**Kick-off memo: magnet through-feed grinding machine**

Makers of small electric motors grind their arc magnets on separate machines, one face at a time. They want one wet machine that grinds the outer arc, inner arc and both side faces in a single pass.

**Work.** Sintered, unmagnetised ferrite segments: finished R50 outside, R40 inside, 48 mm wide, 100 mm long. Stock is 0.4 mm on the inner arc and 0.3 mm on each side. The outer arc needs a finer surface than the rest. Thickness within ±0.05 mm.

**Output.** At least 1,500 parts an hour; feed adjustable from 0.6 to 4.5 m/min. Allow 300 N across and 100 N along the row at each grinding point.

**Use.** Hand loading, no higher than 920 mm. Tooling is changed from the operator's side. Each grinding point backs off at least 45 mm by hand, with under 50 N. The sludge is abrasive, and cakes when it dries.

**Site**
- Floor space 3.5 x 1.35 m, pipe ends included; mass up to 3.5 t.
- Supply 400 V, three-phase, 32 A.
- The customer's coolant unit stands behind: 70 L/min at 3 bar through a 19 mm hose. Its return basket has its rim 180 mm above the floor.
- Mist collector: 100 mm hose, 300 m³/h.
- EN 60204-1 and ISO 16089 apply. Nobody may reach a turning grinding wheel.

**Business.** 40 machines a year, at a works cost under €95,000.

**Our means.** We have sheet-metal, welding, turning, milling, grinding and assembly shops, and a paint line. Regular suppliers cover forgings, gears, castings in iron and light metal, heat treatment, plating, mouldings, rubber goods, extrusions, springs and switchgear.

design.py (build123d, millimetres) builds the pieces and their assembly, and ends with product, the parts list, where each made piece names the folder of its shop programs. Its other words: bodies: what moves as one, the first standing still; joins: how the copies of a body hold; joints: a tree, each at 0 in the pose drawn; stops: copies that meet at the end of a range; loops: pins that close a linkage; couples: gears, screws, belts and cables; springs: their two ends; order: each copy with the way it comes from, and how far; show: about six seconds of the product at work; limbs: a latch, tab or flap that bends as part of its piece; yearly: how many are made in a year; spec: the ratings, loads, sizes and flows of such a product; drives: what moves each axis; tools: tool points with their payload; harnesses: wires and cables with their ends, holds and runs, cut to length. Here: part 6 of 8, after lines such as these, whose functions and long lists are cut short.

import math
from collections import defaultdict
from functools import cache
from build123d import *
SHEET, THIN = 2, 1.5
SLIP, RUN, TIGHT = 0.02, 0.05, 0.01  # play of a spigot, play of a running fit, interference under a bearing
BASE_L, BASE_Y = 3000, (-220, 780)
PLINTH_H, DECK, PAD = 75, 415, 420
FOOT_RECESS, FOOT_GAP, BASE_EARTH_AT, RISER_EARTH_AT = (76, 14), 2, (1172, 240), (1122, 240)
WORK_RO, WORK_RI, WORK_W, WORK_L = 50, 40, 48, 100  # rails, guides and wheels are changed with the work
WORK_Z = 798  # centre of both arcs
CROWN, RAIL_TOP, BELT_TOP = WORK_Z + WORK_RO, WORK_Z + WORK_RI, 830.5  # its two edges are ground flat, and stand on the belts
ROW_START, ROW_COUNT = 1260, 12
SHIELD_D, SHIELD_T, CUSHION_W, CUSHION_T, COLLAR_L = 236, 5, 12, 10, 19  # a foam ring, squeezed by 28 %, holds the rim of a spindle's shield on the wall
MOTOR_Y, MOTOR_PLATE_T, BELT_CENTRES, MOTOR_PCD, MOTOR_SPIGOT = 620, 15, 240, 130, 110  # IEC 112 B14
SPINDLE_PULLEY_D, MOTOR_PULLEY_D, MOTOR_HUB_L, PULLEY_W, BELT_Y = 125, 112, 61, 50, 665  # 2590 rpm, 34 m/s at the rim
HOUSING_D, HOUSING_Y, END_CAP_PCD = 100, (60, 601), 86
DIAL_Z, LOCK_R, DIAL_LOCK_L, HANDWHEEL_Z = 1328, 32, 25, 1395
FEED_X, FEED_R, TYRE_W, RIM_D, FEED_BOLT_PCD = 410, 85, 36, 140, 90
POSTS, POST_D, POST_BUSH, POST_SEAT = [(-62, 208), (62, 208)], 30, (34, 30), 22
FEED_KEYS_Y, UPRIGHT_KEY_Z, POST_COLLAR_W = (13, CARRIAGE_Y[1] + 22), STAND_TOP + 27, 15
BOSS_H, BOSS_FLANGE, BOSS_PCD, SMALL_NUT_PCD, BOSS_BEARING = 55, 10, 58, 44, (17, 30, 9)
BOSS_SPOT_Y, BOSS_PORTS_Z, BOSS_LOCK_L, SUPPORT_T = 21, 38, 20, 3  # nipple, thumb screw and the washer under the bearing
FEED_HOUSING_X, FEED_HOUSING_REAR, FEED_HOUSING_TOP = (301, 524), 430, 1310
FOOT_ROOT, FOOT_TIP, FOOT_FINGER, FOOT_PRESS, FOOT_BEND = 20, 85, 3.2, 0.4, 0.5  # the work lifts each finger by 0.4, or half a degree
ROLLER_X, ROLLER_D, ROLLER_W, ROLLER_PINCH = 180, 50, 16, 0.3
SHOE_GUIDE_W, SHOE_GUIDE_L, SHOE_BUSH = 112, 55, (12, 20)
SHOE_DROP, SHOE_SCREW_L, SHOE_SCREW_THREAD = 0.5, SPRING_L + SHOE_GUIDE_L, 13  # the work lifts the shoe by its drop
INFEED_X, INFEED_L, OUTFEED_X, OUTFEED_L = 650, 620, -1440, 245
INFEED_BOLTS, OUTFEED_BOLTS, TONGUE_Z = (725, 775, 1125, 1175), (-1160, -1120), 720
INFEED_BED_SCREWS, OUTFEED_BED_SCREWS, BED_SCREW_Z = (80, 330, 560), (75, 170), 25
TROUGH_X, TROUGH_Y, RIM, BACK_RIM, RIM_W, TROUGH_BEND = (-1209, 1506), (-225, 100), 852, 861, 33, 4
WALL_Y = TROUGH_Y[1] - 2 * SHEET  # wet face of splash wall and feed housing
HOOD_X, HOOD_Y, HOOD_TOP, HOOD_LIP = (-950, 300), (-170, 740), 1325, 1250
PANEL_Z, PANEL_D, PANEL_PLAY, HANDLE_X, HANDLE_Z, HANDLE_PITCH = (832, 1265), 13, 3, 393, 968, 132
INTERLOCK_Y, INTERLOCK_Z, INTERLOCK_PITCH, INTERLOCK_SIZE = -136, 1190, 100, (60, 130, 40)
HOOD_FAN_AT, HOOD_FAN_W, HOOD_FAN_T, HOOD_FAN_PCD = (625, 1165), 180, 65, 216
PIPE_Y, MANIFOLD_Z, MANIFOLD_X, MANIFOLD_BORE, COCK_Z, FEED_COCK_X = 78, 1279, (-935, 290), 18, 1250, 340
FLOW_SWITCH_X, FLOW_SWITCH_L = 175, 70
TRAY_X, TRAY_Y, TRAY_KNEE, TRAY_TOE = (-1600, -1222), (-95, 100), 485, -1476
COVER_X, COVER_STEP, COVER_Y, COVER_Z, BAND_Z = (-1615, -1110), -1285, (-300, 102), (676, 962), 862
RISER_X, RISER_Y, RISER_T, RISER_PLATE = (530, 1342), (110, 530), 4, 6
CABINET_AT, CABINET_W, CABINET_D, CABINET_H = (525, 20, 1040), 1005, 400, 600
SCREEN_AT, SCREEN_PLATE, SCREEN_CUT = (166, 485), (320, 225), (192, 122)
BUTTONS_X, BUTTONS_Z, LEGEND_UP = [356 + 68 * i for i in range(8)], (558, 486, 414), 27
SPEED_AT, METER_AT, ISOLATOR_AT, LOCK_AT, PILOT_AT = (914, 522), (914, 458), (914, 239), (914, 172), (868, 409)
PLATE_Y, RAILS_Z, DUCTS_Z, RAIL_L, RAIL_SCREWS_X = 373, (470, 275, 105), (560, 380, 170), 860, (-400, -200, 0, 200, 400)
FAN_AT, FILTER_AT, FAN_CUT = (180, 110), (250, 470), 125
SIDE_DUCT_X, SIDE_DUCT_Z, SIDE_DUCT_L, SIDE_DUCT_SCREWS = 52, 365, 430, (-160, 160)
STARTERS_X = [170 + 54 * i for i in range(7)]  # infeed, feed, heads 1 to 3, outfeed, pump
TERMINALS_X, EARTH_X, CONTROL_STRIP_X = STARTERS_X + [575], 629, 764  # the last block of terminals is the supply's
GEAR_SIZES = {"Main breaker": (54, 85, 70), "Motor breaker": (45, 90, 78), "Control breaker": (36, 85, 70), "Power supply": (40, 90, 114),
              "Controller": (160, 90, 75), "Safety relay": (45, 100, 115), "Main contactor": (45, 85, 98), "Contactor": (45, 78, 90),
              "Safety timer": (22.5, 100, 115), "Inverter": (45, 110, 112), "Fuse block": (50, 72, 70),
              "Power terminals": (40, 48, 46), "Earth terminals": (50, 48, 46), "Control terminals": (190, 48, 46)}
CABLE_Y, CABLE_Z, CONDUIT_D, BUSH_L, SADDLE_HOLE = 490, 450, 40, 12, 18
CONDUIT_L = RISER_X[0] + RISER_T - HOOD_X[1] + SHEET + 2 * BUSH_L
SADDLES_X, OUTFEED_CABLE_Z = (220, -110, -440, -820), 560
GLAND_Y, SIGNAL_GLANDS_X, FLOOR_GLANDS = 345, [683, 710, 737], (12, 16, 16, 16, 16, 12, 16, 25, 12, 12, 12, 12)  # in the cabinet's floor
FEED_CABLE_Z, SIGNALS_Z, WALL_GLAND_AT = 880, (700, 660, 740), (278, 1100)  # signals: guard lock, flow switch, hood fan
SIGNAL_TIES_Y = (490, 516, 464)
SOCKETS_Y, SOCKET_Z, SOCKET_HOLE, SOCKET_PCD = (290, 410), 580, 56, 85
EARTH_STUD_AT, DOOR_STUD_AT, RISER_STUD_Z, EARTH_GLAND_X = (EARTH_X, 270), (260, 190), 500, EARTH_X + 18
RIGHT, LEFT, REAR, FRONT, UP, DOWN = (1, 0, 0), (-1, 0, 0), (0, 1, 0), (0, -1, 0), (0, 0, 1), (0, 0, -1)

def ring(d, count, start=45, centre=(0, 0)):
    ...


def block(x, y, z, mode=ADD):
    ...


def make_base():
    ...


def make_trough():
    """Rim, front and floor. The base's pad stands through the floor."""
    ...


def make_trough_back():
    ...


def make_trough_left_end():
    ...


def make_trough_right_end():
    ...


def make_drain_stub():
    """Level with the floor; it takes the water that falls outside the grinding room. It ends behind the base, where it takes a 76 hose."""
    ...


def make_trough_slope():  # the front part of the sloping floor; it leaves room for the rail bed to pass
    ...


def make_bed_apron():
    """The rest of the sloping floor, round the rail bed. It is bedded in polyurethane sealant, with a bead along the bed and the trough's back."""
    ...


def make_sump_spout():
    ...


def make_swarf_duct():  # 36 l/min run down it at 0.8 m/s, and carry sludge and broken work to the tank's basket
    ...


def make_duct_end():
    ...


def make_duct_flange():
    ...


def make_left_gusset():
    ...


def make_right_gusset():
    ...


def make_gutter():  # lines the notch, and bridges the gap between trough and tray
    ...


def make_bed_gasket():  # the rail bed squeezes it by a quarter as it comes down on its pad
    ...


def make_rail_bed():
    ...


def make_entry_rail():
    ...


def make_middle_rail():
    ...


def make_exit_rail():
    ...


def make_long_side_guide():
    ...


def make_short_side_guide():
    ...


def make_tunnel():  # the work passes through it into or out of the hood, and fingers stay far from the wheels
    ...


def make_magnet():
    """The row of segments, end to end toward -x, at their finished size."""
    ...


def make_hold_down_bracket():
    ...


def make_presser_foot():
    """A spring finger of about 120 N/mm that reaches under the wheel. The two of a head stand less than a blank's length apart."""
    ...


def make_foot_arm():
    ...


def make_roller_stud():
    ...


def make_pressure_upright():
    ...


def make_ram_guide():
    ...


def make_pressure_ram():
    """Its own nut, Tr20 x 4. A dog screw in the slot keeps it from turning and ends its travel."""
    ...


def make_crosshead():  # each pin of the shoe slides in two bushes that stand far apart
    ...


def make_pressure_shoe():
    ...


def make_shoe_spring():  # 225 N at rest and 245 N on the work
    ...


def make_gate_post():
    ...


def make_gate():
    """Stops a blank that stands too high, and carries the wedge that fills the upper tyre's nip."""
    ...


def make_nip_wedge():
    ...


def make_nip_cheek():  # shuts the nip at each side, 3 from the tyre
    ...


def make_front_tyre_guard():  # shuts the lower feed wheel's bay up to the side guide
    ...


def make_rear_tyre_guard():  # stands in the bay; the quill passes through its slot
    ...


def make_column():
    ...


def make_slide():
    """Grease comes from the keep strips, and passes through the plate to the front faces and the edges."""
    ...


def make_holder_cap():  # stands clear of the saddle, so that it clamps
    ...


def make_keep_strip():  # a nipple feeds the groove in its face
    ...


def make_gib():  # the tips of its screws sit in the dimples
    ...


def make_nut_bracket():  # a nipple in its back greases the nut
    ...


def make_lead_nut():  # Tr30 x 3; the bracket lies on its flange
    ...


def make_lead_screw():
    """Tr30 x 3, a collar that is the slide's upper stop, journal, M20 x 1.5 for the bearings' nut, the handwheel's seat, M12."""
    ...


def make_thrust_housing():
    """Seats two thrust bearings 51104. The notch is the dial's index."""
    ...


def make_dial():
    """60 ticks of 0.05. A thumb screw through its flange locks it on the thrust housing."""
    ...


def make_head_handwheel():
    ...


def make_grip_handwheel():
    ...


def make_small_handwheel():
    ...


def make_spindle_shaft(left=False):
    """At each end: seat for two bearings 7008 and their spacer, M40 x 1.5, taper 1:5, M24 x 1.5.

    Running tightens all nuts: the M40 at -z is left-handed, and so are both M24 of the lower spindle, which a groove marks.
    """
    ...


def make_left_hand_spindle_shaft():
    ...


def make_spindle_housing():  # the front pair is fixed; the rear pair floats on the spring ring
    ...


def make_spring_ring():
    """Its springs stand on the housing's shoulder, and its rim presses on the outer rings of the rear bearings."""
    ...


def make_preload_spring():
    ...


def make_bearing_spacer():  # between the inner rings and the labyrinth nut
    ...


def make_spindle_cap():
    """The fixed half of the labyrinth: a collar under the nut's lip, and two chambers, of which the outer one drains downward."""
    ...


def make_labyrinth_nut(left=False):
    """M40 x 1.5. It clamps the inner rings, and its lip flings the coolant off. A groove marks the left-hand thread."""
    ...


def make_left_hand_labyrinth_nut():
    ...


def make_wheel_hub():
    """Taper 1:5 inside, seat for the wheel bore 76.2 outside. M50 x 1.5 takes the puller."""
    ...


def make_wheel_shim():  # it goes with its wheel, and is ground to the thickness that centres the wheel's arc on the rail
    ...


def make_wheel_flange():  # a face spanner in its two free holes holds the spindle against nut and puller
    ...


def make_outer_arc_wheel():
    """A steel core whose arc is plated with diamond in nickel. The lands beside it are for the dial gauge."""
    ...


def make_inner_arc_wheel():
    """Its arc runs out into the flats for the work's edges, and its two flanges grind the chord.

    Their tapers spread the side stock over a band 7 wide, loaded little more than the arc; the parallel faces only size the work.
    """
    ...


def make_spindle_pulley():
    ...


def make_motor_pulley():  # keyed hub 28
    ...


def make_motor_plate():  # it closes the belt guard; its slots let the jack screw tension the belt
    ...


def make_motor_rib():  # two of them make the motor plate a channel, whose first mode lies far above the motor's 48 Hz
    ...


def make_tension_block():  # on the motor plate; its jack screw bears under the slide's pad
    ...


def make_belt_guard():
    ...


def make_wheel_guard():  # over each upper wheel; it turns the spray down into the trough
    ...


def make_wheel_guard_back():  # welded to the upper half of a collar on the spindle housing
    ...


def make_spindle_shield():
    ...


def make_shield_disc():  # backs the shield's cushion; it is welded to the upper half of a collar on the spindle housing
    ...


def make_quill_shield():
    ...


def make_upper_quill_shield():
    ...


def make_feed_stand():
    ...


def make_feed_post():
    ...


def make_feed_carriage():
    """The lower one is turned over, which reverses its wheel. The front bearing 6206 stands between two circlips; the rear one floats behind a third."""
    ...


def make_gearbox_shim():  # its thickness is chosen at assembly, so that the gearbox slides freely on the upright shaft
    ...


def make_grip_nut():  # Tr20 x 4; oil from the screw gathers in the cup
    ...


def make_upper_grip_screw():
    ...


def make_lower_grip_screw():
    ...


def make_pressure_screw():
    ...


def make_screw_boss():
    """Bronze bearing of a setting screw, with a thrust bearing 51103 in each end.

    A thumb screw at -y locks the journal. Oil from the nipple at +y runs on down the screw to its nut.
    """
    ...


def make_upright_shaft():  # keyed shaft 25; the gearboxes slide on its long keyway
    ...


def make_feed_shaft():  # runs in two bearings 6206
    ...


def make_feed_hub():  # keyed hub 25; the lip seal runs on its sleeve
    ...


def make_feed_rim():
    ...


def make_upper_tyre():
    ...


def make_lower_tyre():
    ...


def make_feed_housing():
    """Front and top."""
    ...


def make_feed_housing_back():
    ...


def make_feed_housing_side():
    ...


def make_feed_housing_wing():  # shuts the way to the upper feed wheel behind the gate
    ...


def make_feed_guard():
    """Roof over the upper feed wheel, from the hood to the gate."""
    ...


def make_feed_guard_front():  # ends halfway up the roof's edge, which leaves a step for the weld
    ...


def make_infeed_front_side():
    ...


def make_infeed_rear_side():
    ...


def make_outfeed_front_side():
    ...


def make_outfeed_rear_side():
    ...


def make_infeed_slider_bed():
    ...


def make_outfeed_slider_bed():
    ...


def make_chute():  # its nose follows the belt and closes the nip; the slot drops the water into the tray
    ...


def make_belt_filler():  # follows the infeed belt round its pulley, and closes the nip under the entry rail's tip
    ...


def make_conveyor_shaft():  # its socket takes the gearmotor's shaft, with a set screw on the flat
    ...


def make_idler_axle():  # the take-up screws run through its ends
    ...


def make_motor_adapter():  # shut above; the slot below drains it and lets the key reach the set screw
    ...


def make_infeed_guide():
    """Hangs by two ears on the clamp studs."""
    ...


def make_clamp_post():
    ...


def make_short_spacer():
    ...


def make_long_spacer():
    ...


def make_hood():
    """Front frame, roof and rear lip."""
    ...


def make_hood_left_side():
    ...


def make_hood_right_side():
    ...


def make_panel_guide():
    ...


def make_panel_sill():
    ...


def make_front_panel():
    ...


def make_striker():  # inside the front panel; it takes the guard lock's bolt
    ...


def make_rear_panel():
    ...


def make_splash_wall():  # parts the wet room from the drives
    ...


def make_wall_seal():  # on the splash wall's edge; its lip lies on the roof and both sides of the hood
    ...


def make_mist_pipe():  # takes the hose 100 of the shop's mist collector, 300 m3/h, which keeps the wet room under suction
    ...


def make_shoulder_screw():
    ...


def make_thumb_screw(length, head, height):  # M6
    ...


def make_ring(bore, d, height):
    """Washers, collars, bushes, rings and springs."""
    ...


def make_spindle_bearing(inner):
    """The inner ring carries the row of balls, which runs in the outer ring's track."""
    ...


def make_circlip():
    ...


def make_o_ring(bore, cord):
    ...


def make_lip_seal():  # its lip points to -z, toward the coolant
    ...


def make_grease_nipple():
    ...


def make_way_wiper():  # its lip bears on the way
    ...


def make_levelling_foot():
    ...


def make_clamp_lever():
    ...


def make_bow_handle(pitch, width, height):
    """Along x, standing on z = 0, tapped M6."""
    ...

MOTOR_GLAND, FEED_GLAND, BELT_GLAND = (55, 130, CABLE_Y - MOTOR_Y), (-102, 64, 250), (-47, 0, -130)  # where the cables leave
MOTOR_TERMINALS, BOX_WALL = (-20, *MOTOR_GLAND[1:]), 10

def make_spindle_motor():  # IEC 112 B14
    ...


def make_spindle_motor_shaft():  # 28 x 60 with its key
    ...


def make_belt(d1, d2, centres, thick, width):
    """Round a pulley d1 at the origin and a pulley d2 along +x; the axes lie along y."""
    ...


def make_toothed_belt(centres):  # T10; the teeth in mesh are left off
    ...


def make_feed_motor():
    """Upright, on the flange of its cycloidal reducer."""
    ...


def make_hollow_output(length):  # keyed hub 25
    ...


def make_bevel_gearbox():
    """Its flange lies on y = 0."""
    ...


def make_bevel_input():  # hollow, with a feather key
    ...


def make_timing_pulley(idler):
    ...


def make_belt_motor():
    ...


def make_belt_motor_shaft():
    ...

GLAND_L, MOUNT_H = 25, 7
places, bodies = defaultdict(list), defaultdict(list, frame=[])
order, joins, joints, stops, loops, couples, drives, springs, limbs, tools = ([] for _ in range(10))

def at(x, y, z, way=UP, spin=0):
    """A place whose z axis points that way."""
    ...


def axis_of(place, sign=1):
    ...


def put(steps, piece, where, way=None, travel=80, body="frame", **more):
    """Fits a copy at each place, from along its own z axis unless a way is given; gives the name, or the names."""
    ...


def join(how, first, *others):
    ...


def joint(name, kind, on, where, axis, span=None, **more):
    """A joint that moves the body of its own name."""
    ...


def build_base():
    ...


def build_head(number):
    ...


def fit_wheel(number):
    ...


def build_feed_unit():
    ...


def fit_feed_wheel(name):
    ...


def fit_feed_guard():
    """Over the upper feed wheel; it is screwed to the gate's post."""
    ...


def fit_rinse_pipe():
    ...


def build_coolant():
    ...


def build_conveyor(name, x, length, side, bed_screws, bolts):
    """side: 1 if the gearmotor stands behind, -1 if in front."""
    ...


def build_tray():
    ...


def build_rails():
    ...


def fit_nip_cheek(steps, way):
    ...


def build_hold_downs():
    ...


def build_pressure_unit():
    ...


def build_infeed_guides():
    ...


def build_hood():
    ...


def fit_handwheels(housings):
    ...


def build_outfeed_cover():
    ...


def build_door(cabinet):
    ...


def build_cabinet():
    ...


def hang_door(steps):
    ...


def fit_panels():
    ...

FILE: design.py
def lay_work():
    put(order, "Magnet", Pos(ROW_START, 0, WORK_Z), LEFT, BASE_L, "work")  # the blanks are laid on the infeed belt one by one
    order[-1]["aside"] = {copy: (0, 0, SHOE_DROP) for copy in bodies["pressure shoe"]} | {limb["name"]: (0, 0, FOOT_PRESS) for limb in limbs}
    joint("work", "slide", "frame", (ROW_START, 0, RAIL_TOP), LEFT, [0, ROW_START + WORK_L - COVER_X[0]], comes_out=True,
          after={"pressure shoe": SHOE_DROP} | {limb["name"]: FOOT_BEND for limb in limbs})  # the first blank itself lifts them


# ---------------------------------------------------------------- Wiring

harnesses = []
PHASES = {"L1": "brown", "L2": "black", "L3": "grey"}
LOADS = {"infeed": 0.3, "feed": 1.1, "head 1": 7.8, "head 2": 7.8, "head 3": 7.8, "outfeed": 0.3, "pump": 2, "supply": 28}  # amps, as the terminals stand
STARTERS = ["Contactor-1", "Inverter-1"] + [f"Contactor-{n}" for n in range(2, 7)]
CROSSED = ("infeed", "head 2")  # these motors turn anticlockwise, seen on the shaft, so two phases change places at their end
GUARD_NETS = {"stop A": "brown", "guard A": "white", "stop B": "blue", "guard B": "black", "unlock": "pink", "0V": "grey"}
COOLANT_NETS = {"+24V flow": "brown", "coolant": "black", "0V": "blue"}
FAN_NETS = {"+24V fans": "brown", "0V": "blue"}
PAST_MIST_PIPE = [(-25, 0, 0), (0, 0, -110), (-35, 0, 0), (0, 400, 0)]
STRIP_Z, TAIL_L = RAILS_Z[2] - GEAR_SIZES["Power terminals"][1] / 2, 85
POWER_Y, CONTROL_Y, BRANCH = 335, 317, 24  # depth of each loom in the ducts; a branch leaves so far before its terminals
END_L = {"ferrule": 5, "ring": 11, "lead": 0, "Mini-Fit": 11}
LOOM_Y, LOOM_DROP, HINGE_LOOM_AT = 13, 36, (70, 16)  # a loom runs under each row of buttons
ROW_PLUGS, ROW_SPINES_X = [(160, 20, 385 - 30 * k) for k in range(3)], [276 + 14 * k for k in range(3)]
INSTRUMENTS = [("Speed setter-1", SPEED_AT[0] - 22.5, "speed"), ("Load meter-1", METER_AT[0] - 34, "load")]  # copy, x of its terminals, signal
STOP_NETS = ["test A", "stop A", "test B", "stop B"]
ROW_SIGNALS = [[f"{group}{n}" for n in range(count)] for group, count in (("Y1", 7), ("X0", 8), ("X1", 8))]  # lamps, starts, stops
ROW_NETS = [["+24V", "0V", *signals, *more] for signals, more in zip(ROW_SIGNALS, (["speed", *STOP_NETS], ["load"], []))]


def place_of(copy):
    piece, number = copy.rsplit("-", 1)
    return places[piece][int(number) - 1]


def stage(copy):
    """The steps and the body of what is fitted to a copy."""
    return (door_steps, "cabinet door") if copy in bodies["cabinet door"] else (order, "frame")


def spot(place, *offset):
    return [round(v, 2) for v in (place * Pos(*offset)).position]


class Harness:
    """Gathers one harness, and fits the glands and mounts that hold it. Its places count from origin."""

    def __init__(self, name, origin=(0, 0, 0)):
        self.name, self.origin = name, Pos(origin)
        self.ends, self.holds, self.runs, self.wires, self.cables = {}, {}, [], [], []
        self.pins, self.branches = defaultdict(list), defaultdict(lambda: defaultdict(list))

    def end(self, name, on, where, out, by="ferrule", **more):
        self.ends[name] = {"on": on, "by": by, "at": spot(self.origin, *where), "out": out, "fitted_in_place": True, **more}
        return name

    def hold(self, where, along, **more):
        name = f"h{len(self.holds) + 1}"
        self.holds[name] = {"at": spot(self.origin, *where), "along": along, **more}
        return name

    def gland(self, m, place, wall=SHEET, aside=()):
        """Through a wall, with its nut; aside: further moves on their way in."""
        seats = {"Gland": self.origin * place, "Gland nut": self.origin * place * at(0, 0, -wall, DOWN)}
        body, _ = (put(order, f"{piece} M{m}", seat, path=[axis_of(seat, 60), *aside]) for piece, seat in seats.items())
        return self.hold(spot(place, 0, 0, 8), axis_of(place), by=body)

    def tie(self, on, place, d, welded=False, travel=60, **more):
        """A tie round a bundle of diameter d. Its mount is stuck or welded to a sheet, or screwed to the base."""
        if on == "Base-1":
            mount = put(order, "Tie saddle", place, travel=20)
            put(order, "Button screw M5x8", place * Pos(0, SADDLE_HOLE, 2), travel=20)
        else:
            steps, body = stage(on)
            mount = put(steps, "Tie bridge" if welded else "Tie mount", self.origin * place, travel=travel, body=body, **more)
            join("weld" if welded else "glue", on, mount)
        return self.hold(spot(place, 0, 0, MOUNT_H + d / 2), axis_of(place * Rot(0, 90, 0)), tie=mount)

    def earth(self, stud, out):
        """A ring under the nut of an earth stud."""
        seat = place_of(stud) * Pos(0, 0, 3)
        steps, body = stage(stud)
        put(steps, "Nut M6", seat * Pos(0, 0, 1), travel=30, body=body)
        return self.end("stud", stud, spot(self.origin.inverse() * seat, 0, 0, 0), out, "ring M6", row=axis_of(seat))

    def run(self, *via, **more):
        """Ends and holds in turn, with the free length after each, and points that lead it."""
        self.runs.append({"via": [spot(self.origin, *v) if isinstance(v, tuple) else v for v in via], **more})

    def dress(self, start, *via, **more):
        """A run that is bent by hand through points, and cut to the length of that way; each bend shortens it."""
        *points, finish = via
        first, last = ((self.ends | self.holds)[name]["at"] for name in (start, finish))
        line = [first, *(spot(self.origin, *p) for p in points), last]
        legs = list(map(math.dist, line, line[1:]))
        in_bends = sum(min(5, a / 5, b / 5) for a, b in zip(legs, legs[1:]))
        in_ends = sum(END_L[self.ends[name]["by"].split()[0]] for name in (start, finish) if name in self.ends)
        self.run(start, round(sum(legs) - in_bends - in_ends), *via, dressed=True, **more)

    def terminals(self, copy, side, shift=0, pitch=10, y=POWER_Y):
        """A row of terminals on top of (1) or under (-1) a piece of switchgear; it branches off the nearest duct."""
        name = f"{copy} {'top' if side > 0 else 'bottom'}" + (f" {shift}" if shift else "")
        if name not in self.ends:
            x, _, z = spot(self.origin.inverse() * place_of(copy), shift, side * GEAR_SIZES[copy.rsplit("-", 1)[0]][1] / 2, 0)
            self.branch(self.end(name, copy, (x, y, z), (0, 0, side), row=RIGHT, pitch=pitch), x, y, z)
        return name

    def branch(self, name, x, y, z):
        level = min(DUCTS_Z, key=lambda duct: abs(duct - z))
        self.branches[level][x - BRANCH].append(((x, y, level), name))

    def lay_in_ducts(self, y):
        """Up the side duct, and along each of the others to its branches; gives the fork at the foot."""
        levels = sorted(self.branches)
        forks = [self.hold((SIDE_DUCT_X, y, level - BRANCH), UP) for level in levels[:-1]]
        for pair in zip(forks, forks[1:]):
            self.dress(*pair, **{"in": "Side duct-1"})
        for last, level in zip(forks + forks[-1:], levels):
            corner, stations = [(SIDE_DUCT_X, y, level)], sorted(self.branches[level].items())
            for x, leaving in stations:
                if x < stations[-1][0] or len(leaving) > 1:
                    fork = self.hold((x, y, level), RIGHT)
                    fullest = x == min(u for u, _ in stations if u > STARTERS_X[0])  # this stretch sizes the duct
                    self.dress(last, *corner, fork, **({"in": f"Wiring duct-{DUCTS_Z.index(level) + 1}"} if fullest else {}))
                    last, corner = fork, []
                for way in leaving:
                    self.dress(last, *way)
        return forks[0]

    def wire(self, net, size, amps, *chain):
        """From end to end of a chain. A net has one pin on each unit, and one for each wire on a strip of terminals."""
        pins = []
        for name in chain:
            if net not in self.pins[name] or "terminals" in name:
                self.pins[name].append(net)
            pins.append(f"{name}.{len(self.pins[name]) - self.pins[name][::-1].index(net)}")
        self.wires += [[net, a, b, size, amps] for a, b in zip(pins, pins[1:])]

    def three_phase(self, net, size, amps, *chain, kind="black"):
        for phase in PHASES:
            self.wire(f"{net} {phase}", f"{size} mm2 {kind}", amps, *chain)

    def power_cable(self, name, kind):
        """From its terminals through the cabinet's floor to the end of that name; gives the gland."""
        k = list(LOADS).index(name)
        floor = Pos(CABINET_AT) * Pos(TERMINALS_X[k], GLAND_Y, 0)
        block = self.end(f"{name} terminals", f"Power terminals-{k + 1}", spot(floor, 0, 0, STRIP_Z), DOWN, row=RIGHT, pitch=10)
        gland = self.gland(FLOOR_GLANDS[k], floor * at(0, 0, 0, DOWN))
        pins = zip("123", "213" if name in CROSSED else "123")
        cores = [[f"{name} {phase}", *pair, colour, LOADS[name]] for pair, (phase, colour) in zip(pins, PHASES.items())]
        self.cables.append({"kind": kind, "from": block, "to": name, "cores": cores + [["PE", "4", "4", "green-yellow", 0]]})
        self.run(block, TAIL_L, gland)
        return gland

    def signal_cable(self, k, kind, nets, lengths, amps):
        """A 24 V cable keeps apart from those of the motors. Gives its way from the hood's side, through the riser, to its terminals."""
        floor, level = Pos(CABINET_AT) * Pos(SIGNAL_GLANDS_X[k], GLAND_Y, 0), SIGNALS_Z[k]
        cores = [[net, str(n), str(n), colour, amps] for n, (net, colour) in enumerate(nets.items(), 1)]
        self.cables.append({"kind": kind, "from": "unit", "to": "strip", "cores": cores})
        return (self.gland(12, at(HOOD_X[1], CABLE_Y, level, RIGHT)),
                220, self.gland(12, at(RISER_X[0], CABLE_Y, level, LEFT), RISER_T),
                lengths[0], self.tie("Riser plate-2", at(950, SIGNAL_TIES_Y[k], CABINET_AT[2] - RISER_PLATE, DOWN), 6),
                lengths[1], self.gland(12, floor * at(0, 0, 0, DOWN)),
                TAIL_L, self.end("strip", "Control terminals-1", spot(floor, 0, 0, STRIP_Z), DOWN, row=RIGHT, pitch=5))

    def motor_gland(self, number):
        """It grips the cable where it enters a spindle motor's terminal box."""
        seat = place_of(f"Spindle motor-{4 - number}") * at(*MOTOR_GLAND, RIGHT)
        gland = self.hold(spot(seat, 0, 0, 8), axis_of(seat), by=put(order, "Gland M16", seat, travel=30, body=f"head {number} slide"))
        self.run(gland, MOTOR_GLAND[0] + 8 - MOTOR_TERMINALS[0], f"head {number}")
        return gland

    def motor_cable(self, name, kind, motor, outlet, out):
        """The belt gearmotors come with their cables; the others are wired in their terminal boxes."""
        how = {"by": "lead"} if outlet == BELT_GLAND else {"by": "screw", "row": UP, "pitch": 3}
        return self.power_cable(self.end(name, motor, spot(place_of(motor), *outlet), out, **how), kind)

    def lay(self, after=None):
        harnesses.append({"name": self.name, "after": after or order[-1]["put"][-1], "ends": self.ends, "holds": self.holds, "runs": self.runs,
                          "wires": self.wires, "cables": self.cables})


def wire_motors():
    """Down the riser, through the conduit and along the deck; each spindle motor has a free loop for its travel."""
    inside, outside = (HOOD_X[1] - SHEET, CABLE_Y, CABLE_Z), (RISER_X[0] + RISER_T, CABLE_Y, CABLE_Z)
    put(order, "Conduit", at(*inside, RIGHT) * Pos(0, 0, -BUSH_L), path=[(CONDUIT_L + 60, 0, 0), (0, 300, 0)])
    put(order, "Conduit bush", at(*inside, LEFT), path=[(-80, 0, 0), (0, 400, 0)])
    put(order, "Conduit bush", at(*outside, RIGHT), path=[(80, 0, 0), (0, 300, 0)])
    loom = Harness("Motors")
    merge = loom.hold((885, 385, 720), UP)
    for n, length in ((1, 340), (2, 325), (3, 325)):
        loom.run(loom.motor_cable(f"head {n}", "4x1.5 flex cable", f"Spindle motor-{4 - n}", MOTOR_TERMINALS, LEFT if n == 2 else RIGHT), length, merge)
    loom.run(loom.motor_cable("outfeed", "4x0.75 cable", "Belt gearmotor-2", BELT_GLAND, LEFT), 335, merge)
    foot = loom.tie("Riser plate-1", Pos(660, CABLE_Y, DECK + RISER_PLATE), 18)
    deck = [loom.tie("Base-1", Pos(x, CABLE_Y, DECK), d) for x, d in zip(SADDLES_X, (18, 16, 16, 7))]
    wall = loom.gland(12, at(HOOD_X[0], CABLE_Y, OUTFEED_CABLE_Z, LEFT))
    side = loom.tie("Hood left side-1", at(HOOD_X[0], 260, OUTFEED_CABLE_Z, LEFT), 7)
    backs = [loom.tie(on, at(x, TROUGH_Y[1], OUTFEED_CABLE_Z, REAR), 7) for on, x in (("Trough back-1", -1110), ("Tray back-1", -1300))]  # over the drains
    level = COVER_Z[0] + 50  # round the tray's end, inside the cover
    behind = loom.tie("Tray back-1", at(TRAY_X[0] + 70, TRAY_Y[1], level, REAR), 7)
    loom.run(merge, 435, foot, 455, outside, inside, deck[0], 333, deck[1], 333, deck[2], cover="ties")
    loom.run(deck[0], 327, loom.motor_gland(1))
    loom.run(deck[2], 820, (-590, CABLE_Y, 780), loom.motor_gland(2))
    loom.run(deck[2], 390, loom.motor_gland(3))
    loom.run(deck[2], 385, deck[3], 215, wall, 265, side, 240, backs[0], 193, backs[1], 305, behind)
    loom.run(behind, 525, *[(TRAY_X[0] - 6, y, level) for y in (TRAY_Y[1] + 15, 0, TRAY_Y[0] - 40)], "outfeed")
    loom.lay()


def wire_feed_motors():
    cable = Harness("Infeed motor")
    cable.run(cable.motor_cable("infeed", "4x0.75 cable", "Belt gearmotor-1", BELT_GLAND, RIGHT), 325, "infeed")
    cable.lay()
    cable = Harness("Feed motor")
    floor = cable.motor_cable("feed", "4x1 screened cable", "Feed gearmotor-1", FEED_GLAND, REAR)
    wall = cable.gland(16, at(RISER_X[0], CABLE_Y, FEED_CABLE_Z, LEFT), RISER_T)
    low, high = (cable.tie("Feed housing back-1", at(FEED_X - 20, FEED_HOUSING_REAR, z, REAR, 90), 8) for z in (1100, 1280))
    cable.run(floor, 345, wall, 295, low, 183, high, 315, "feed")
    cable.lay()


def wire_connectors():
    for y, (name, piece, kind, length) in zip(SOCKETS_Y, (("pump", "Pump socket", "4x1.5 cable", 620), ("supply", "Supply inlet", "4x6 cable", 580))):
        place = at(RISER_X[1], y, SOCKET_Z, RIGHT)
        cable = Harness(piece)
        cable.end(name, put(order, piece, place), spot(place, 0, 0, -30), LEFT, "screw", row=REAR, pitch=12)
        put(order, "Button screw M5x8", [place * Pos(u, v, 4) for u, v in ring(SOCKET_PCD, 4)])
        cable.run(cable.power_cable(name, kind), length, name)
        cable.lay()


def wire_interlock():
    cable, side, inside = Harness("Interlock"), "Hood right side-1", HOOD_X[1] - SHEET
    wall_x, level = WALL_GLAND_AT
    cable.run(cable.end("unit", "Interlock switch-1", spot(place_of("Interlock switch-1"), -INTERLOCK_SIZE[0] / 2, -54, 12), REAR, "lead"),
              115, cable.tie(side, at(inside, -5, level, LEFT), 6),
              95, cable.gland(12, at(wall_x, WALL_Y, level, FRONT), aside=[(-70, 0, 0)]),
              176, cable.tie(side, at(inside, 260, level, LEFT), 6, travel=HOOD_FAN_T + 15),
              295, cable.tie(side, at(inside, 420, 900, LEFT, 90), 6),
              250, *cable.signal_cable(0, "6x0.25 screened cable", GUARD_NETS, (580, 335), 0.4))
    cable.lay()


def wire_flow_switch():
    """Four jets of 12 l/min lie beyond it. It opens under 42, so one shut cock or blocked jet stops the feed: magnets must not be ground dry."""
    cable, side, inside = Harness("Flow switch"), "Hood right side-1", HOOD_X[1] - SHEET
    cable.run(cable.end("unit", "Flow switch-1", spot(place_of("Flow switch-1"), 0, 0, FLOW_SWITCH_L), REAR, "lead"),
              265, (FLOW_SWITCH_X + 15, 220, MANIFOLD_Z - 50), cable.tie(side, at(inside, 330, 1160, LEFT), 6),
              295, cable.tie(side, at(inside, 540, 1000, LEFT, 90), 6, path=PAST_MIST_PIPE),
              142, cable.tie(side, at(inside, 540, 860, LEFT, 90), 6),
              245, *cable.signal_cable(1, "3x0.34 screened cable", COOLANT_NETS, (610, 380), 0.1))
    cable.lay()


def wire_hood_fan():
    cable, side, inside = Harness("Hood fan"), "Hood right side-1", HOOD_X[1] - SHEET
    cable.run(cable.end("unit", "Hood fan-1", spot(place_of("Hood fan-1"), 0, -HOOD_FAN_W / 2, 10), DOWN, "lead"),
              137, cable.tie(side, at(inside, HOOD_FAN_AT[0], 940, LEFT, 90), 6, path=PAST_MIST_PIPE),
              285, *cable.signal_cable(2, "2x0.75 cable", FAN_NETS, (550, 380), 1))
    cable.lay()


def close_ducts():
    for duct, lid in (("Wiring duct", "Duct lid"), ("Side duct", "Side duct lid")):
        for number, place in enumerate(places[duct], 1):
            join("snap", f"{duct}-{number}", put(order, lid, place, travel=400))


def wire_frame_earth():
    """Base and riser are painted, so each has an earth wire of its own."""
    bond, floor = Harness("Frame earth"), Pos(CABINET_AT) * Pos(EARTH_GLAND_X, GLAND_Y, 0)
    gland = bond.gland(12, floor * at(0, 0, 0, DOWN))
    ties = [bond.tie("Riser-1", at(BASE_EARTH_AT[0], RISER_Y[0] + RISER_T, z, REAR, 90), 6) for z in (800, 560)]
    screws = put(order, "Button screw M6x12", [Pos(x, y, DECK + 1) for x, y in (BASE_EARTH_AT, RISER_EARTH_AT)], path=[(0, 0, 40), (0, 400, 0)])
    bond.run(bond.end("strip", "Earth terminals-1", spot(floor, 0, 0, STRIP_Z), DOWN), TAIL_L, gland, 370, ties[0], 242, ties[1], 200,
             bond.end("base", screws[0], (*BASE_EARTH_AT, DECK), FRONT, "ring M6", row=UP))
    bond.wire("PE", "10 mm2 green-yellow", 0, "strip", "base")
    bond.lay()
    bond = Harness("Riser earth")
    bond.run(bond.earth("Earth stud-1", DOWN), 165, bond.end("base", screws[1], (*RISER_EARTH_AT, DECK), FRONT, "ring M6", row=UP))
    bond.wire("PE", "6 mm2 green-yellow", 0, "stud", "base")
    bond.lay()


def wire_power():
    """Terminals, isolator, main breaker, two main contactors; then breaker, starter and terminals of each motor."""
    bond = Harness("Cabinet earth", CABINET_AT)
    x = EARTH_STUD_AT[0]
    bond.dress(bond.end("strip", "Earth terminals-1", (x, GLAND_Y, STRIP_Z), DOWN), (x, GLAND_Y, 9), bond.earth("Earth stud-2", REAR))
    bond.wire("PE", "6 mm2 green-yellow", 0, "strip", "stud")
    bond.lay()

    loom, amps = Harness("Power", CABINET_AT), LOADS["supply"]
    row, (x, z) = loom.terminals, ISOLATOR_AT
    line, load = (loom.end(name, "Isolator switch-1", (x, 60, z + side * 35), (0, 0, side), row=RIGHT, pitch=14) for name, side in (("line", 1), ("load", -1)))
    loom.three_phase("supply", 10, amps, row("Power terminals-8", 1), line, kind="orange flex")  # orange stays live with the isolator off
    loom.three_phase("isolated", 10, amps, load, row("Main breaker-1", 1), kind="black flex")
    loom.three_phase("fused", 10, amps, row("Main breaker-1", -1), row("Main contactor-1", -1))
    loom.three_phase("link", 10, amps, row("Main contactor-1", 1), row("Main contactor-2", 1))
    for chain in ((3, 2, 1), (7, 6, 5, 4)):
        share = sum(list(LOADS.values())[n - 1] for n in chain)
        loom.three_phase("bus", 6, share, row("Main contactor-2", -1), *[row(f"Motor breaker-{n}", 1) for n in chain])
    for n, (name, starter) in enumerate(zip(LOADS, STARTERS), 1):
        loom.three_phase(f"{name} fused", 1.5, LOADS[name], row(f"Motor breaker-{n}", -1), row(starter, 1))
        loom.three_phase(name, 1.5, LOADS[name], row(starter, -1), row(f"Power terminals-{n}", 1))
    for phase in ("L1", "L2"):
        loom.wire(f"fused {phase}", "6 mm2 black", 0.5, row("Main breaker-1", -1), row("Control breaker-1", -1))
        loom.wire(f"control {phase}", "1.5 mm2 black", 0.5, row("Control breaker-1", 1), row("Power supply-1", 1))
    for size, far in ((10, row("Power terminals-8", 1)), (6, loom.earth("Earth stud-3", LEFT)), (1.5, row("Inverter-1", -1)), (1.5, row("Power supply-1", 1))):
        loom.wire("PE", f"{size} mm2 green-yellow", 0, row("Earth terminals-1", 1), far)  # the motors' earth terminals bond through their rail
    loom.wire("PE>0V", "1.5 mm2 green-yellow", 0, row("Earth terminals-1", 1), row("Power supply-1", -1))  # an earth fault on 24 V blows its fuse

    ties = [loom.tie("Cabinet door-1", at(170 + 160 * i, SHEET, z, REAR), 19, welded=True) for i in range(5)]
    floor = loom.tie("Cabinet-1", at(SIDE_DUCT_X, 270, SHEET, UP, 90), 19, welded=True)
    loom.dress(loom.lay_in_ducts(POWER_Y), (SIDE_DUCT_X, POWER_Y, 19), floor)
    loom.run(floor, 540, ties[0], cover="spiral")  # across the hinge
    for pair in zip(ties, ties[1:]):
        loom.dress(*pair, cover="spiral")
    loom.dress(ties[0], (200, 18, z), (210, 9, DOOR_STUD_AT[1]), "stud")
    for name, side in ((line, 1), (load, -1)):
        loom.dress(ties[-1], (x - 70, 18, z), (x - 60, 60, z + side * 75), (x, 60, z + side * 75), name)
    loom.lay("Hinge pin-2")


def row_plug(loom, k, out, **more):
    """One half of the plug pair between a row of buttons and the loom that crosses the hinge."""
    name, nets = f"row {k + 1}", ROW_NETS[k]
    loom.pins[name] = list(nets)
    return loom.end(name, "Cabinet door-1", ROW_PLUGS[k], out, f"Mini-Fit 2x{math.ceil(len(nets) / 2)}", row=REAR, **more)


def wire_button_row(k):
    """A loom of its own, made on the bench, runs under each row of buttons and on to one instrument."""
    loom, size, door = Harness(f"Button row {k + 1}", CABINET_AT), "0.5 mm2 blue", "Cabinet door-1"
    z, level, spine, (_, _, foot) = BUTTONS_Z[k], BUTTONS_Z[k] - LOOM_DROP, ROW_SPINES_X[k], ROW_PLUGS[k]
    plug, last = row_plug(loom, k, RIGHT, mates=f"Controls.row {k + 1}"), loom.tie(door, at(ROW_SPINES_X[0] - 36, SHEET, foot, REAR), 8)
    loom.dress(plug, last)
    blocks, corner = [], [(spine, LOOM_Y, foot), (spine, LOOM_Y, level)]
    for n, x in enumerate(BUTTONS_X):
        block = f"Contact block-{k * len(BUTTONS_X) + n + 1}"
        fork = loom.tie(door, at(x - 34, SHEET, level, REAR), 8) if n % 2 else loom.hold((x - 34, LOOM_Y, level), RIGHT)
        blocks.append(loom.end(block, block, (x, 42, z - 20), DOWN, row=RIGHT, pitch=6))
        loom.dress(last, *corner, fork)
        loom.dress(fork, (x - 18, LOOM_Y, level), (x - 16, 42, level - 4), (x, 42, level - 4), block)
        last, corner = fork, []
    if k < len(INSTRUMENTS):
        copy, x, signal = INSTRUMENTS[k]
        loom.dress(last, (x - 36, LOOM_Y, level), (x - 21, 55, level), loom.end("instrument", copy, (x, 55, level), LEFT, row=UP, pitch=5))
        loom.wire(signal, "0.5 mm2 white", 0.01, plug, "instrument")
    else:
        x, z = PILOT_AT
        loom.dress(last, (x, LOOM_Y, level), (x, 52, level), (x, 52, z), loom.end("instrument", "Pilot lamp-1", (x, 30, z), REAR, "lead"))
    if k == 0:
        stop_block, *blocks = blocks
        for net in STOP_NETS:
            loom.wire(net, size, 0.1, plug, stop_block)
    for net, common in (("+24V", k > 0), ("0V", k == 0)):  # the lamps share 0 V, the buttons 24 V
        loom.wire(net, size, 0.4, plug, *blocks * common, "instrument")
    for net, block in zip(ROW_SIGNALS[k], blocks):
        loom.wire(net, size, 0.02, plug, block)
    loom.lay(door_steps[-1]["put"][-1])


def wire_controls():
    loom, size = Harness("Controls", CABINET_AT), "0.5 mm2 blue"

    def row(copy, side, shift=0):
        return loom.terminals(copy, side, shift, 5, POWER_Y if "terminals" in copy else CONTROL_Y)

    plugs = [row_plug(loom, k, LEFT, mates=f"Button row {k + 1}.row {k + 1}") for k in range(len(BUTTONS_Z))]
    screen_at = (SCREEN_AT[0] - 80, 20, SCREEN_AT[1] - SCREEN_CUT[1] / 2)
    loom.end("screen", "Touch screen-1", screen_at, DOWN, row=RIGHT, pitch=5)
    guard, coolant, hood_fan = (row("Control terminals-1", 1, x - CONTROL_STRIP_X) for x in SIGNAL_GLANDS_X)
    plus, minus = (row("Control terminals-1", 1, shift) for shift in (0, 54))
    supply, relay, controller = row("Power supply-1", -1), row("Safety relay-1", -1), row("Controller-1", 1, 54)
    inputs, outputs = ([row("Controller-1", side, shift) for shift in (-54, 0)] for side in (1, -1))
    coils, mains = [row(starter, 1) for starter in STARTERS], [row(f"Main contactor-{n}", -1) for n in (1, 2)]
    fan_at = (CABINET_W - 45, FAN_AT[0] + FAN_CUT / 2, DUCTS_Z[2] - 10)
    loom.branch(loom.end("fan", "Filter fan-1", fan_at, REAR, "lead"), fan_at[0], CONTROL_Y, fan_at[2])
    unfused, fused = (row("Fuse block-1", side) for side in (1, -1))
    for net, far in (("+24V supply", unfused), ("0V", minus)):
        loom.wire(net, "1 mm2 blue", 5, supply, far)
    for net, amps, *users in (("+24V controller", 1, controller), ("+24V safety", 1, relay), ("+24V", 2.2, plus),
                              ("+24V fans", 1, "fan", hood_fan), ("+24V flow", 0.1, coolant)):  # a fuse for each
        for user in users:
            loom.wire(net, size, amps, fused, user)
    for net, strip, *users in (("+24V", plus), ("0V", minus, controller, relay, "fan")):
        for user in (*users, "screen", *plugs):
            loom.wire(net, size, 0.4 if user in plugs else 1, strip, user)
    loom.wire("0V", size, 1.8, minus, *mains[::-1], *coils[::-1])
    for plug, signals, terminals in zip(plugs, ROW_SIGNALS, (outputs[1], *inputs)):
        for net in signals:
            loom.wire(net, size, 0.02, terminals, plug)
    loom.wire("0V", size, 1.5, minus, hood_fan, coolant, guard)
    loom.wire("coolant", size, 0.01, coolant, inputs[1])
    for n, coil in enumerate(coils):
        loom.wire(f"Y0{n}", size, 0.2, outputs[0], coil)
    channels = loom.terminals("Safety relay-1", 1, pitch=5, y=CONTROL_Y)
    for channel, contactor in zip("AB", mains):  # stop button and interlock lie in series, twice
        loom.wire(f"test {channel}", size, 0.1, channels, plugs[0])
        loom.wire(f"stop {channel}", size, 0.1, plugs[0], guard)
        loom.wire(f"guard {channel}", size, 0.1, guard, channels)
        loom.wire(f"enable {channel}", size, 0.3, relay, contactor)
    loom.wire("tripped", size, 0.01, relay, inputs[0])  # the controller drops all starters, so nothing starts again by itself
    for net, *pair in zip(("reset", "reset A", "reset B"), (outputs[0], *mains), (*mains, channels)):  # through both contactors' break contacts
        loom.wire(net, size, 0.05, *pair)
    # A contact on each motor breaker, all in series: when one trips, the controller stops the feed.
    breakers = [row(f"Motor breaker-{n}", -1) for n in range(1, len(STARTERS) + 1)]
    for net, *pair in zip(("+24V", *(f"ready {n}" for n in range(1, len(breakers) + 1))), (plus, *breakers), (*breakers, inputs[1])):
        loom.wire(net, size, 0.01, *pair)
    # To open the hood, a selector has the controller take the supply off the safety relay's contacts. Once both main contactors have dropped,
    # their second break contacts start the timer, which draws the bolt 180 s later; the wheels coast for 100 s at most.
    hood, timer = row("Controller-1", -1, 54), row("Safety timer-1", 1)
    loom.wire("run", size, 0.6, hood, relay)
    for net, *pair in zip(("open", "off A", "off B", "timed", "unlock"), (hood, *mains, timer, fused), (*mains, timer, unfused, guard)):
        loom.wire(net, size, 0.4, *pair)
    loom.wire("0V", size, 0.1, minus, timer)
    for plug, (*_, signal) in zip(plugs, INSTRUMENTS):
        loom.wire(signal, "0.5 mm2 white", 0.01, plug, coils[1])
    loom.cables.append({"kind": "2x0.14 screened cable", "from": "screen", "to": controller, "cores": [["D+", "3", "3", "white", 0.01], ["D-", "4", "4", "brown", 0.01]]})
    wall = loom.tie("Cabinet left side-1", at(SHEET, 220, 100, RIGHT), 14, welded=True)
    x, y = HINGE_LOOM_AT
    last = loom.tie("Cabinet door-1", at(x, SHEET, ROW_PLUGS[-1][2] - 30, REAR, 90), 14, welded=True)
    loom.dress(loom.lay_in_ducts(CONTROL_Y), (SIDE_DUCT_X, CONTROL_Y, 100), (16, 270, 100), wall)
    loom.run(wall, 465, last, cover="spiral")  # across the hinge
    for plug, (_, _, z) in reversed(list(zip(plugs, ROW_PLUGS))):
        loom.dress(last, (x, y, z), plug)
        if plug != plugs[0]:
            fork = loom.hold((x, y, z + 6), UP)
            loom.dress(last, fork)
            last = fork
    loom.dress(last, (*screen_at[:2], z), "screen")
    loom.lay("Hinge pin-2")


build_base()
thrust_housings = {number: build_head(number) for number in (3, 2, 1)}
build_feed_unit()
build_coolant()
build_tray()
build_conveyor("infeed", INFEED_X, INFEED_L, 1, INFEED_BED_SCREWS, INFEED_BOLTS)
build_conveyor("outfeed", OUTFEED_X, OUTFEED_L, -1, OUTFEED_BED_SCREWS, OUTFEED_BOLTS)
fit_rinse_pipe()
fit_wheel(2)
fit_feed_wheel("lower")
build_rails()
fit_wheel(1)
fit_wheel(3)
build_hold_downs()
build_pressure_unit()
build_infeed_guides()
build_hood()
fit_feed_wheel("upper")

fit_nip_cheek(order, FRONT)
fit_feed_guard()
fit_handwheels(thrust_housings)
build_cabinet()
door_steps = build_door(Pos(CABINET_AT))
wire_motors()
wire_feed_motors()
wire_connectors()
wire_interlock()
wire_flow_switch()
wire_hood_fan()
wire_frame_earth()
wire_power()
for button_row in range(len(BUTTONS_Z)):
    wire_button_row(button_row)
wire_controls()
close_ducts()
hang_door(door_steps)
build_outfeed_cover()
fit_panels()
lay_work()


def copies(piece, shape):
    return [place * shape for place in places[piece]]


if __name__ == "__main__":
    assembly = Compound(children=[
        *copies("Base", make_base()),  # Base
        *copies("Trough", make_trough()),  # Trough
        *copies("Trough back", make_trough_back()),  # Trough back
        *copies("Trough left end", make_trough_left_end()),  # Trough left end
        *copies("Trough right end", make_trough_right_end()),  # Trough right end
        *copies("Drain stub", make_drain_stub()),  # Drain stub
        *copies("Left gusset", make_left_gusset()),  # Left gusset
        *copies("Right gusset", make_right_gusset()),  # Right gusset
        *copies("Trough slope", make_trough_slope()),  # Trough slope
        *copies("Bed apron", make_bed_apron()),  # Bed apron
        *copies("Sump spout", make_sump_spout()),  # Sump spout
        *copies("Swarf duct", make_swarf_duct()),  # Swarf duct
        *copies("Duct end", make_duct_end()),  # Duct end
        *copies("Duct flange", make_duct_flange()),  # Duct flange
        *copies("Gutter", make_gutter()),  # Gutter
        *copies("Bed gasket", make_bed_gasket()),  # Bed gasket
        *copies("Rail bed", make_rail_bed()),  # Rail bed
        *copies("Entry rail", make_entry_rail()),  # Entry rail
        *copies("Middle rail", make_middle_rail()),  # Middle rail
        *copies("Exit rail", make_exit_rail()),  # Exit rail
        *copies("Long side guide", make_long_side_guide()),  # Long side guide
        *copies("Short side guide", make_short_side_guide()),  # Short side guide
        *copies("Tunnel", make_tunnel()),  # Tunnel
        *copies("Levelling foot", make_levelling_foot()),  # Levelling foot
        *copies("Magnet", make_magnet()),  # Magnet
        *copies("Hold down bracket", make_hold_down_bracket()),  # Hold down bracket
        *copies("Presser foot", make_presser_foot()),  # Presser foot
        *copies("Foot arm", make_foot_arm()),  # Foot arm
        *copies("Roller stud", make_roller_stud()),  # Roller stud
        *copies("Roller hub", make_ring(10, 20, ROLLER_W)),  # Roller hub
        *copies("Roller", make_ring(20.1, ROLLER_D, ROLLER_W)),  # Roller
        *copies("Pressure upright", make_pressure_upright()),  # Pressure upright
        *copies("Ram guide", make_ram_guide()),  # Ram guide
        *copies("Pressure ram", make_pressure_ram()),  # Pressure ram
        *copies("Pressure screw", make_pressure_screw()),  # Pressure screw
        *copies("Crosshead", make_crosshead()),  # Crosshead
        *copies("Pressure shoe", make_pressure_shoe()),  # Pressure shoe
        *copies("Shoe spring", make_shoe_spring()),  # Shoe spring
        *copies("Shoe bush", make_ring(10 + RUN, SHOE_BUSH[0] + 0.05, SHOE_BUSH[1])),  # Shoe bush
        *copies("Shoulder screw", make_shoulder_screw()),  # Shoulder screw
        *copies("Gate post", make_gate_post()),  # Gate post
        *copies("Gate", make_gate()),  # Gate
        *copies("Nip wedge", make_nip_wedge()),  # Nip wedge
        *copies("Nip cheek", make_nip_cheek()),  # Nip cheek
        *copies("Front tyre guard", make_front_tyre_guard()),  # Front tyre guard
        *copies("Rear tyre guard", make_rear_tyre_guard()),  # Rear tyre guard
        *copies("Column", make_column()),  # Column
        *copies("Slide", make_slide()),  # Slide
        *copies("Holder cap", make_holder_cap()),  # Holder cap
        *copies("Keep strip", make_keep_strip()),  # Keep strip
        *copies("Gib", make_gib()),  # Gib
        *copies("Nut bracket", make_nut_bracket()),  # Nut bracket
        *copies("Lead nut", make_lead_nut()),  # Lead nut
        *copies("Lead screw", make_lead_screw()),  # Lead screw
        *copies("Thrust housing", make_thrust_housing()),  # Thrust housing
        *copies("Dial", make_dial()),  # Dial
        *copies("Head handwheel", make_head_handwheel()),  # Head handwheel
        *copies("Spindle shaft", make_spindle_shaft()),  # Spindle shaft
        *copies("Left-hand spindle shaft", make_left_hand_spindle_shaft()),  # Left-hand spindle shaft
        *copies("Spindle housing", make_spindle_housing()),  # Spindle housing
        *copies("Spring ring", make_spring_ring()),  # Spring ring
        *copies("Preload spring", make_preload_spring()),  # Preload spring
        *copies("Bearing spacer", make_bearing_spacer()),  # Bearing spacer
        *copies("Spindle cap", make_spindle_cap()),  # Spindle cap
        *copies("Labyrinth nut", make_labyrinth_nut()),  # Labyrinth nut
        *copies("Left-hand labyrinth nut", make_left_hand_labyrinth_nut()),  # Left-hand labyrinth nut
        *copies("Wheel hub", make_wheel_hub()),  # Wheel hub
        *copies("Wheel shim", make_wheel_shim()),  # Wheel shim
        *copies("Wheel flange", make_wheel_flange()),  # Wheel flange
        *copies("Outer arc wheel", make_outer_arc_wheel()),  # Outer arc wheel
        *copies("Finishing wheel", make_outer_arc_wheel()),  # Finishing wheel
        *copies("Inner arc wheel", make_inner_arc_wheel()),  # Inner arc wheel
        *copies("Spindle pulley", make_spindle_pulley()),  # Spindle pulley
        *copies("Motor pulley", make_motor_pulley()),  # Motor pulley
        *copies("Motor plate", make_motor_plate()),  # Motor plate
        *copies("Motor rib", make_motor_rib()),  # Motor rib
        *copies("Tension block", make_tension_block()),  # Tension block
        *copies("Belt guard", make_belt_guard()),  # Belt guard
        *copies("Spindle shield", make_spindle_shield()),  # Spindle shield
        *copies("Shield disc", make_shield_disc()),  # Shield disc
        *copies("Shield cushion", make_ring(SHIELD_D - 2 * CUSHION_W, SHIELD_D, CUSHION_T)),  # Shield cushion
        *copies("Wheel guard", make_wheel_guard()),  # Wheel guard
        *copies("Wheel guard back", make_wheel_guard_back()),  # Wheel guard back
        *copies("Clamp collar 100", make_ring(HOUSING_D, 134, COLLAR_L)),  # Clamp collar 100
        *copies("Spindle motor", make_spindle_motor()),  # Spindle motor
        *copies("Spindle motor shaft", make_spindle_motor_shaft()),  # Spindle motor shaft
        *copies("Flat belt", make_belt(SPINDLE_PULLEY_D, MOTOR_PULLEY_D, BELT_CENTRES, 2, 40)),  # Flat belt
        *copies("Bearing 7008 inner", make_spindle_bearing(inner=True)),  # Bearing 7008 inner
        *copies("Bearing 7008 outer", make_spindle_bearing(inner=False)),  # Bearing 7008 outer
        *copies("O-ring 65x2", make_o_ring(65, 2)),  # O-ring 65x2
        *copies("Bearing 51104 shaft washer", make_ring(20, 34.5, 5)),  # Bearing 51104 shaft washer
        *copies("Bearing 51104 housing washer", make_ring(21, 35, 5)),  # Bearing 51104 housing washer
        *copies("Dial lock", make_thumb_screw(DIAL_LOCK_L, 18, 12)),  # Dial lock
        *copies("Way wiper", make_way_wiper()),  # Way wiper
        *copies("Grease nipple", make_grease_nipple()),  # Grease nipple
        *copies("Feed stand", make_feed_stand()),  # Feed stand
        *copies("Feed post", make_feed_post()),  # Feed post
        *copies("Feed carriage", make_feed_carriage()),  # Feed carriage
        *copies("Gearbox shim", make_gearbox_shim()),  # Gearbox shim
        *copies("Grip nut", make_grip_nut()),  # Grip nut
        *copies("Upper grip screw", make_upper_grip_screw()),  # Upper grip screw
        *copies("Lower grip screw", make_lower_grip_screw()),  # Lower grip screw
        *copies("Screw boss", make_screw_boss()),  # Screw boss
        *copies("Grip handwheel", make_grip_handwheel()),  # Grip handwheel
        *copies("Small handwheel", make_small_handwheel()),  # Small handwheel
        *copies("Upright shaft", make_upright_shaft()),  # Upright shaft
        *copies("Feed shaft", make_feed_shaft()),  # Feed shaft
        *copies("Feed hub", make_feed_hub()),  # Feed hub
        *copies("Feed rim", make_feed_rim()),  # Feed rim
        *copies("Upper tyre", make_upper_tyre()),  # Upper tyre
        *copies("Lower tyre", make_lower_tyre()),  # Lower tyre
        *copies("Quill shield", make_quill_shield()),  # Quill shield
        *copies("Upper quill shield", make_upper_quill_shield()),  # Upper quill shield
        *copies("Feed housing", make_feed_housing()),  # Feed housing
        *copies("Feed housing back", make_feed_housing_back()),  # Feed housing back
        *copies("Feed housing side", make_feed_housing_side()),  # Feed housing side
        *copies("Feed housing wing", make_feed_housing_wing()),  # Feed housing wing
        *copies("Feed guard", make_feed_guard()),  # Feed guard
        *copies("Feed guard front", make_feed_guard_front()),  # Feed guard front
        *copies("Feed gearmotor", make_feed_motor()),  # Feed gearmotor
        *copies("Feed gearmotor output", make_hollow_output(54)),  # Feed gearmotor output
        *copies("Bevel gearbox", make_bevel_gearbox()),  # Bevel gearbox
        *copies("Bevel gearbox input", make_bevel_input()),  # Bevel gearbox input
        *copies("Bevel gearbox output", make_hollow_output(42.9)),  # Bevel gearbox output
        *copies("Bearing 6206 inner", make_ring(30, 40.2, 16)),  # Bearing 6206 inner
        *copies("Bearing 6206 outer", make_ring(40.3, 62, 16)),  # Bearing 6206 outer
        *copies("Circlip 62", make_circlip()),  # Circlip 62
        *copies("Lip seal", make_lip_seal()),  # Lip seal
        *copies("Post bush", make_ring(POST_D, POST_BUSH[0] + 0.04, POST_BUSH[1])),  # Post bush
        *copies("Bearing 51103 shaft washer", make_ring(17, 29.5, 4.5)),  # Bearing 51103 shaft washer
        *copies("Bearing 51103 housing washer", make_ring(18, 30, 4.5)),  # Bearing 51103 housing washer
        *copies("Support washer", make_ring(BOSS_BEARING[0], 28, SUPPORT_T)),  # Support washer
        *copies("Screw lock", make_thumb_screw(BOSS_LOCK_L, 18, 16)),  # Screw lock
        *copies("Clamp collar 30", make_ring(POST_D - RUN, 54, POST_COLLAR_W)),  # Clamp collar 30
        *copies("Infeed front side", make_infeed_front_side()),  # Infeed front side
        *copies("Infeed rear side", make_infeed_rear_side()),  # Infeed rear side
        *copies("Outfeed front side", make_outfeed_front_side()),  # Outfeed front side
        *copies("Outfeed rear side", make_outfeed_rear_side()),  # Outfeed rear side
        *copies("Infeed slider bed", make_infeed_slider_bed()),  # Infeed slider bed
        *copies("Outfeed slider bed", make_outfeed_slider_bed()),  # Outfeed slider bed
        *copies("Chute", make_chute()),  # Chute
        *copies("Belt filler", make_belt_filler()),  # Belt filler
        *copies("Conveyor shaft", make_conveyor_shaft()),  # Conveyor shaft
        *copies("Idler axle", make_idler_axle()),  # Idler axle
        *copies("Motor adapter", make_motor_adapter()),  # Motor adapter
        *copies("Infeed guide", make_infeed_guide()),  # Infeed guide
        *copies("Clamp post", make_clamp_post()),  # Clamp post
        *copies("Short spacer", make_short_spacer()),  # Short spacer
        *copies("Long spacer", make_long_spacer()),  # Long spacer
        *copies("Clamp lever", make_clamp_lever()),  # Clamp lever
        *copies("Drive pulley", make_timing_pulley(idler=False)),  # Drive pulley
        *copies("Idler pulley", make_timing_pulley(idler=True)),  # Idler pulley
        *copies("Infeed belt", make_toothed_belt(INFEED_L)),  # Infeed belt
        *copies("Outfeed belt", make_toothed_belt(OUTFEED_L)),  # Outfeed belt
        *copies("Belt gearmotor", make_belt_motor()),  # Belt gearmotor
        *copies("Belt gearmotor shaft", make_belt_motor_shaft()),  # Belt gearmotor shaft
        *copies("Bearing 6002 inner", make_ring(15, 20.4, 9)),  # Bearing 6002 inner
        *copies("Bearing 6002 outer", make_ring(20.5, 32, 9)),  # Bearing 6002 outer
        *copies("Hood", make_hood()),  # Hood
        *copies("Hood left side", make_hood_left_side()),  # Hood left side
        *copies("Hood right side", make_hood_right_side()),  # Hood right side
        *copies("Panel guide", make_panel_guide()),  # Panel guide
        *copies("Panel sill", make_panel_sill()),  # Panel sill
        *copies("Front panel", make_front_panel()),  # Front panel
        *copies("Striker", make_striker()),  # Striker
        *copies("Rear panel", make_rear_panel()),  # Rear panel
        *copies("Splash wall", make_splash_wall()),  # Splash wall
        *copies("Mist pipe", make_mist_pipe()),  # Mist pipe
        *copies("Wall seal", make_wall_seal()),  # Wall seal
        *copies("Panel handle", make_bow_handle(HANDLE_PITCH, 20, 45)),  # Panel handle
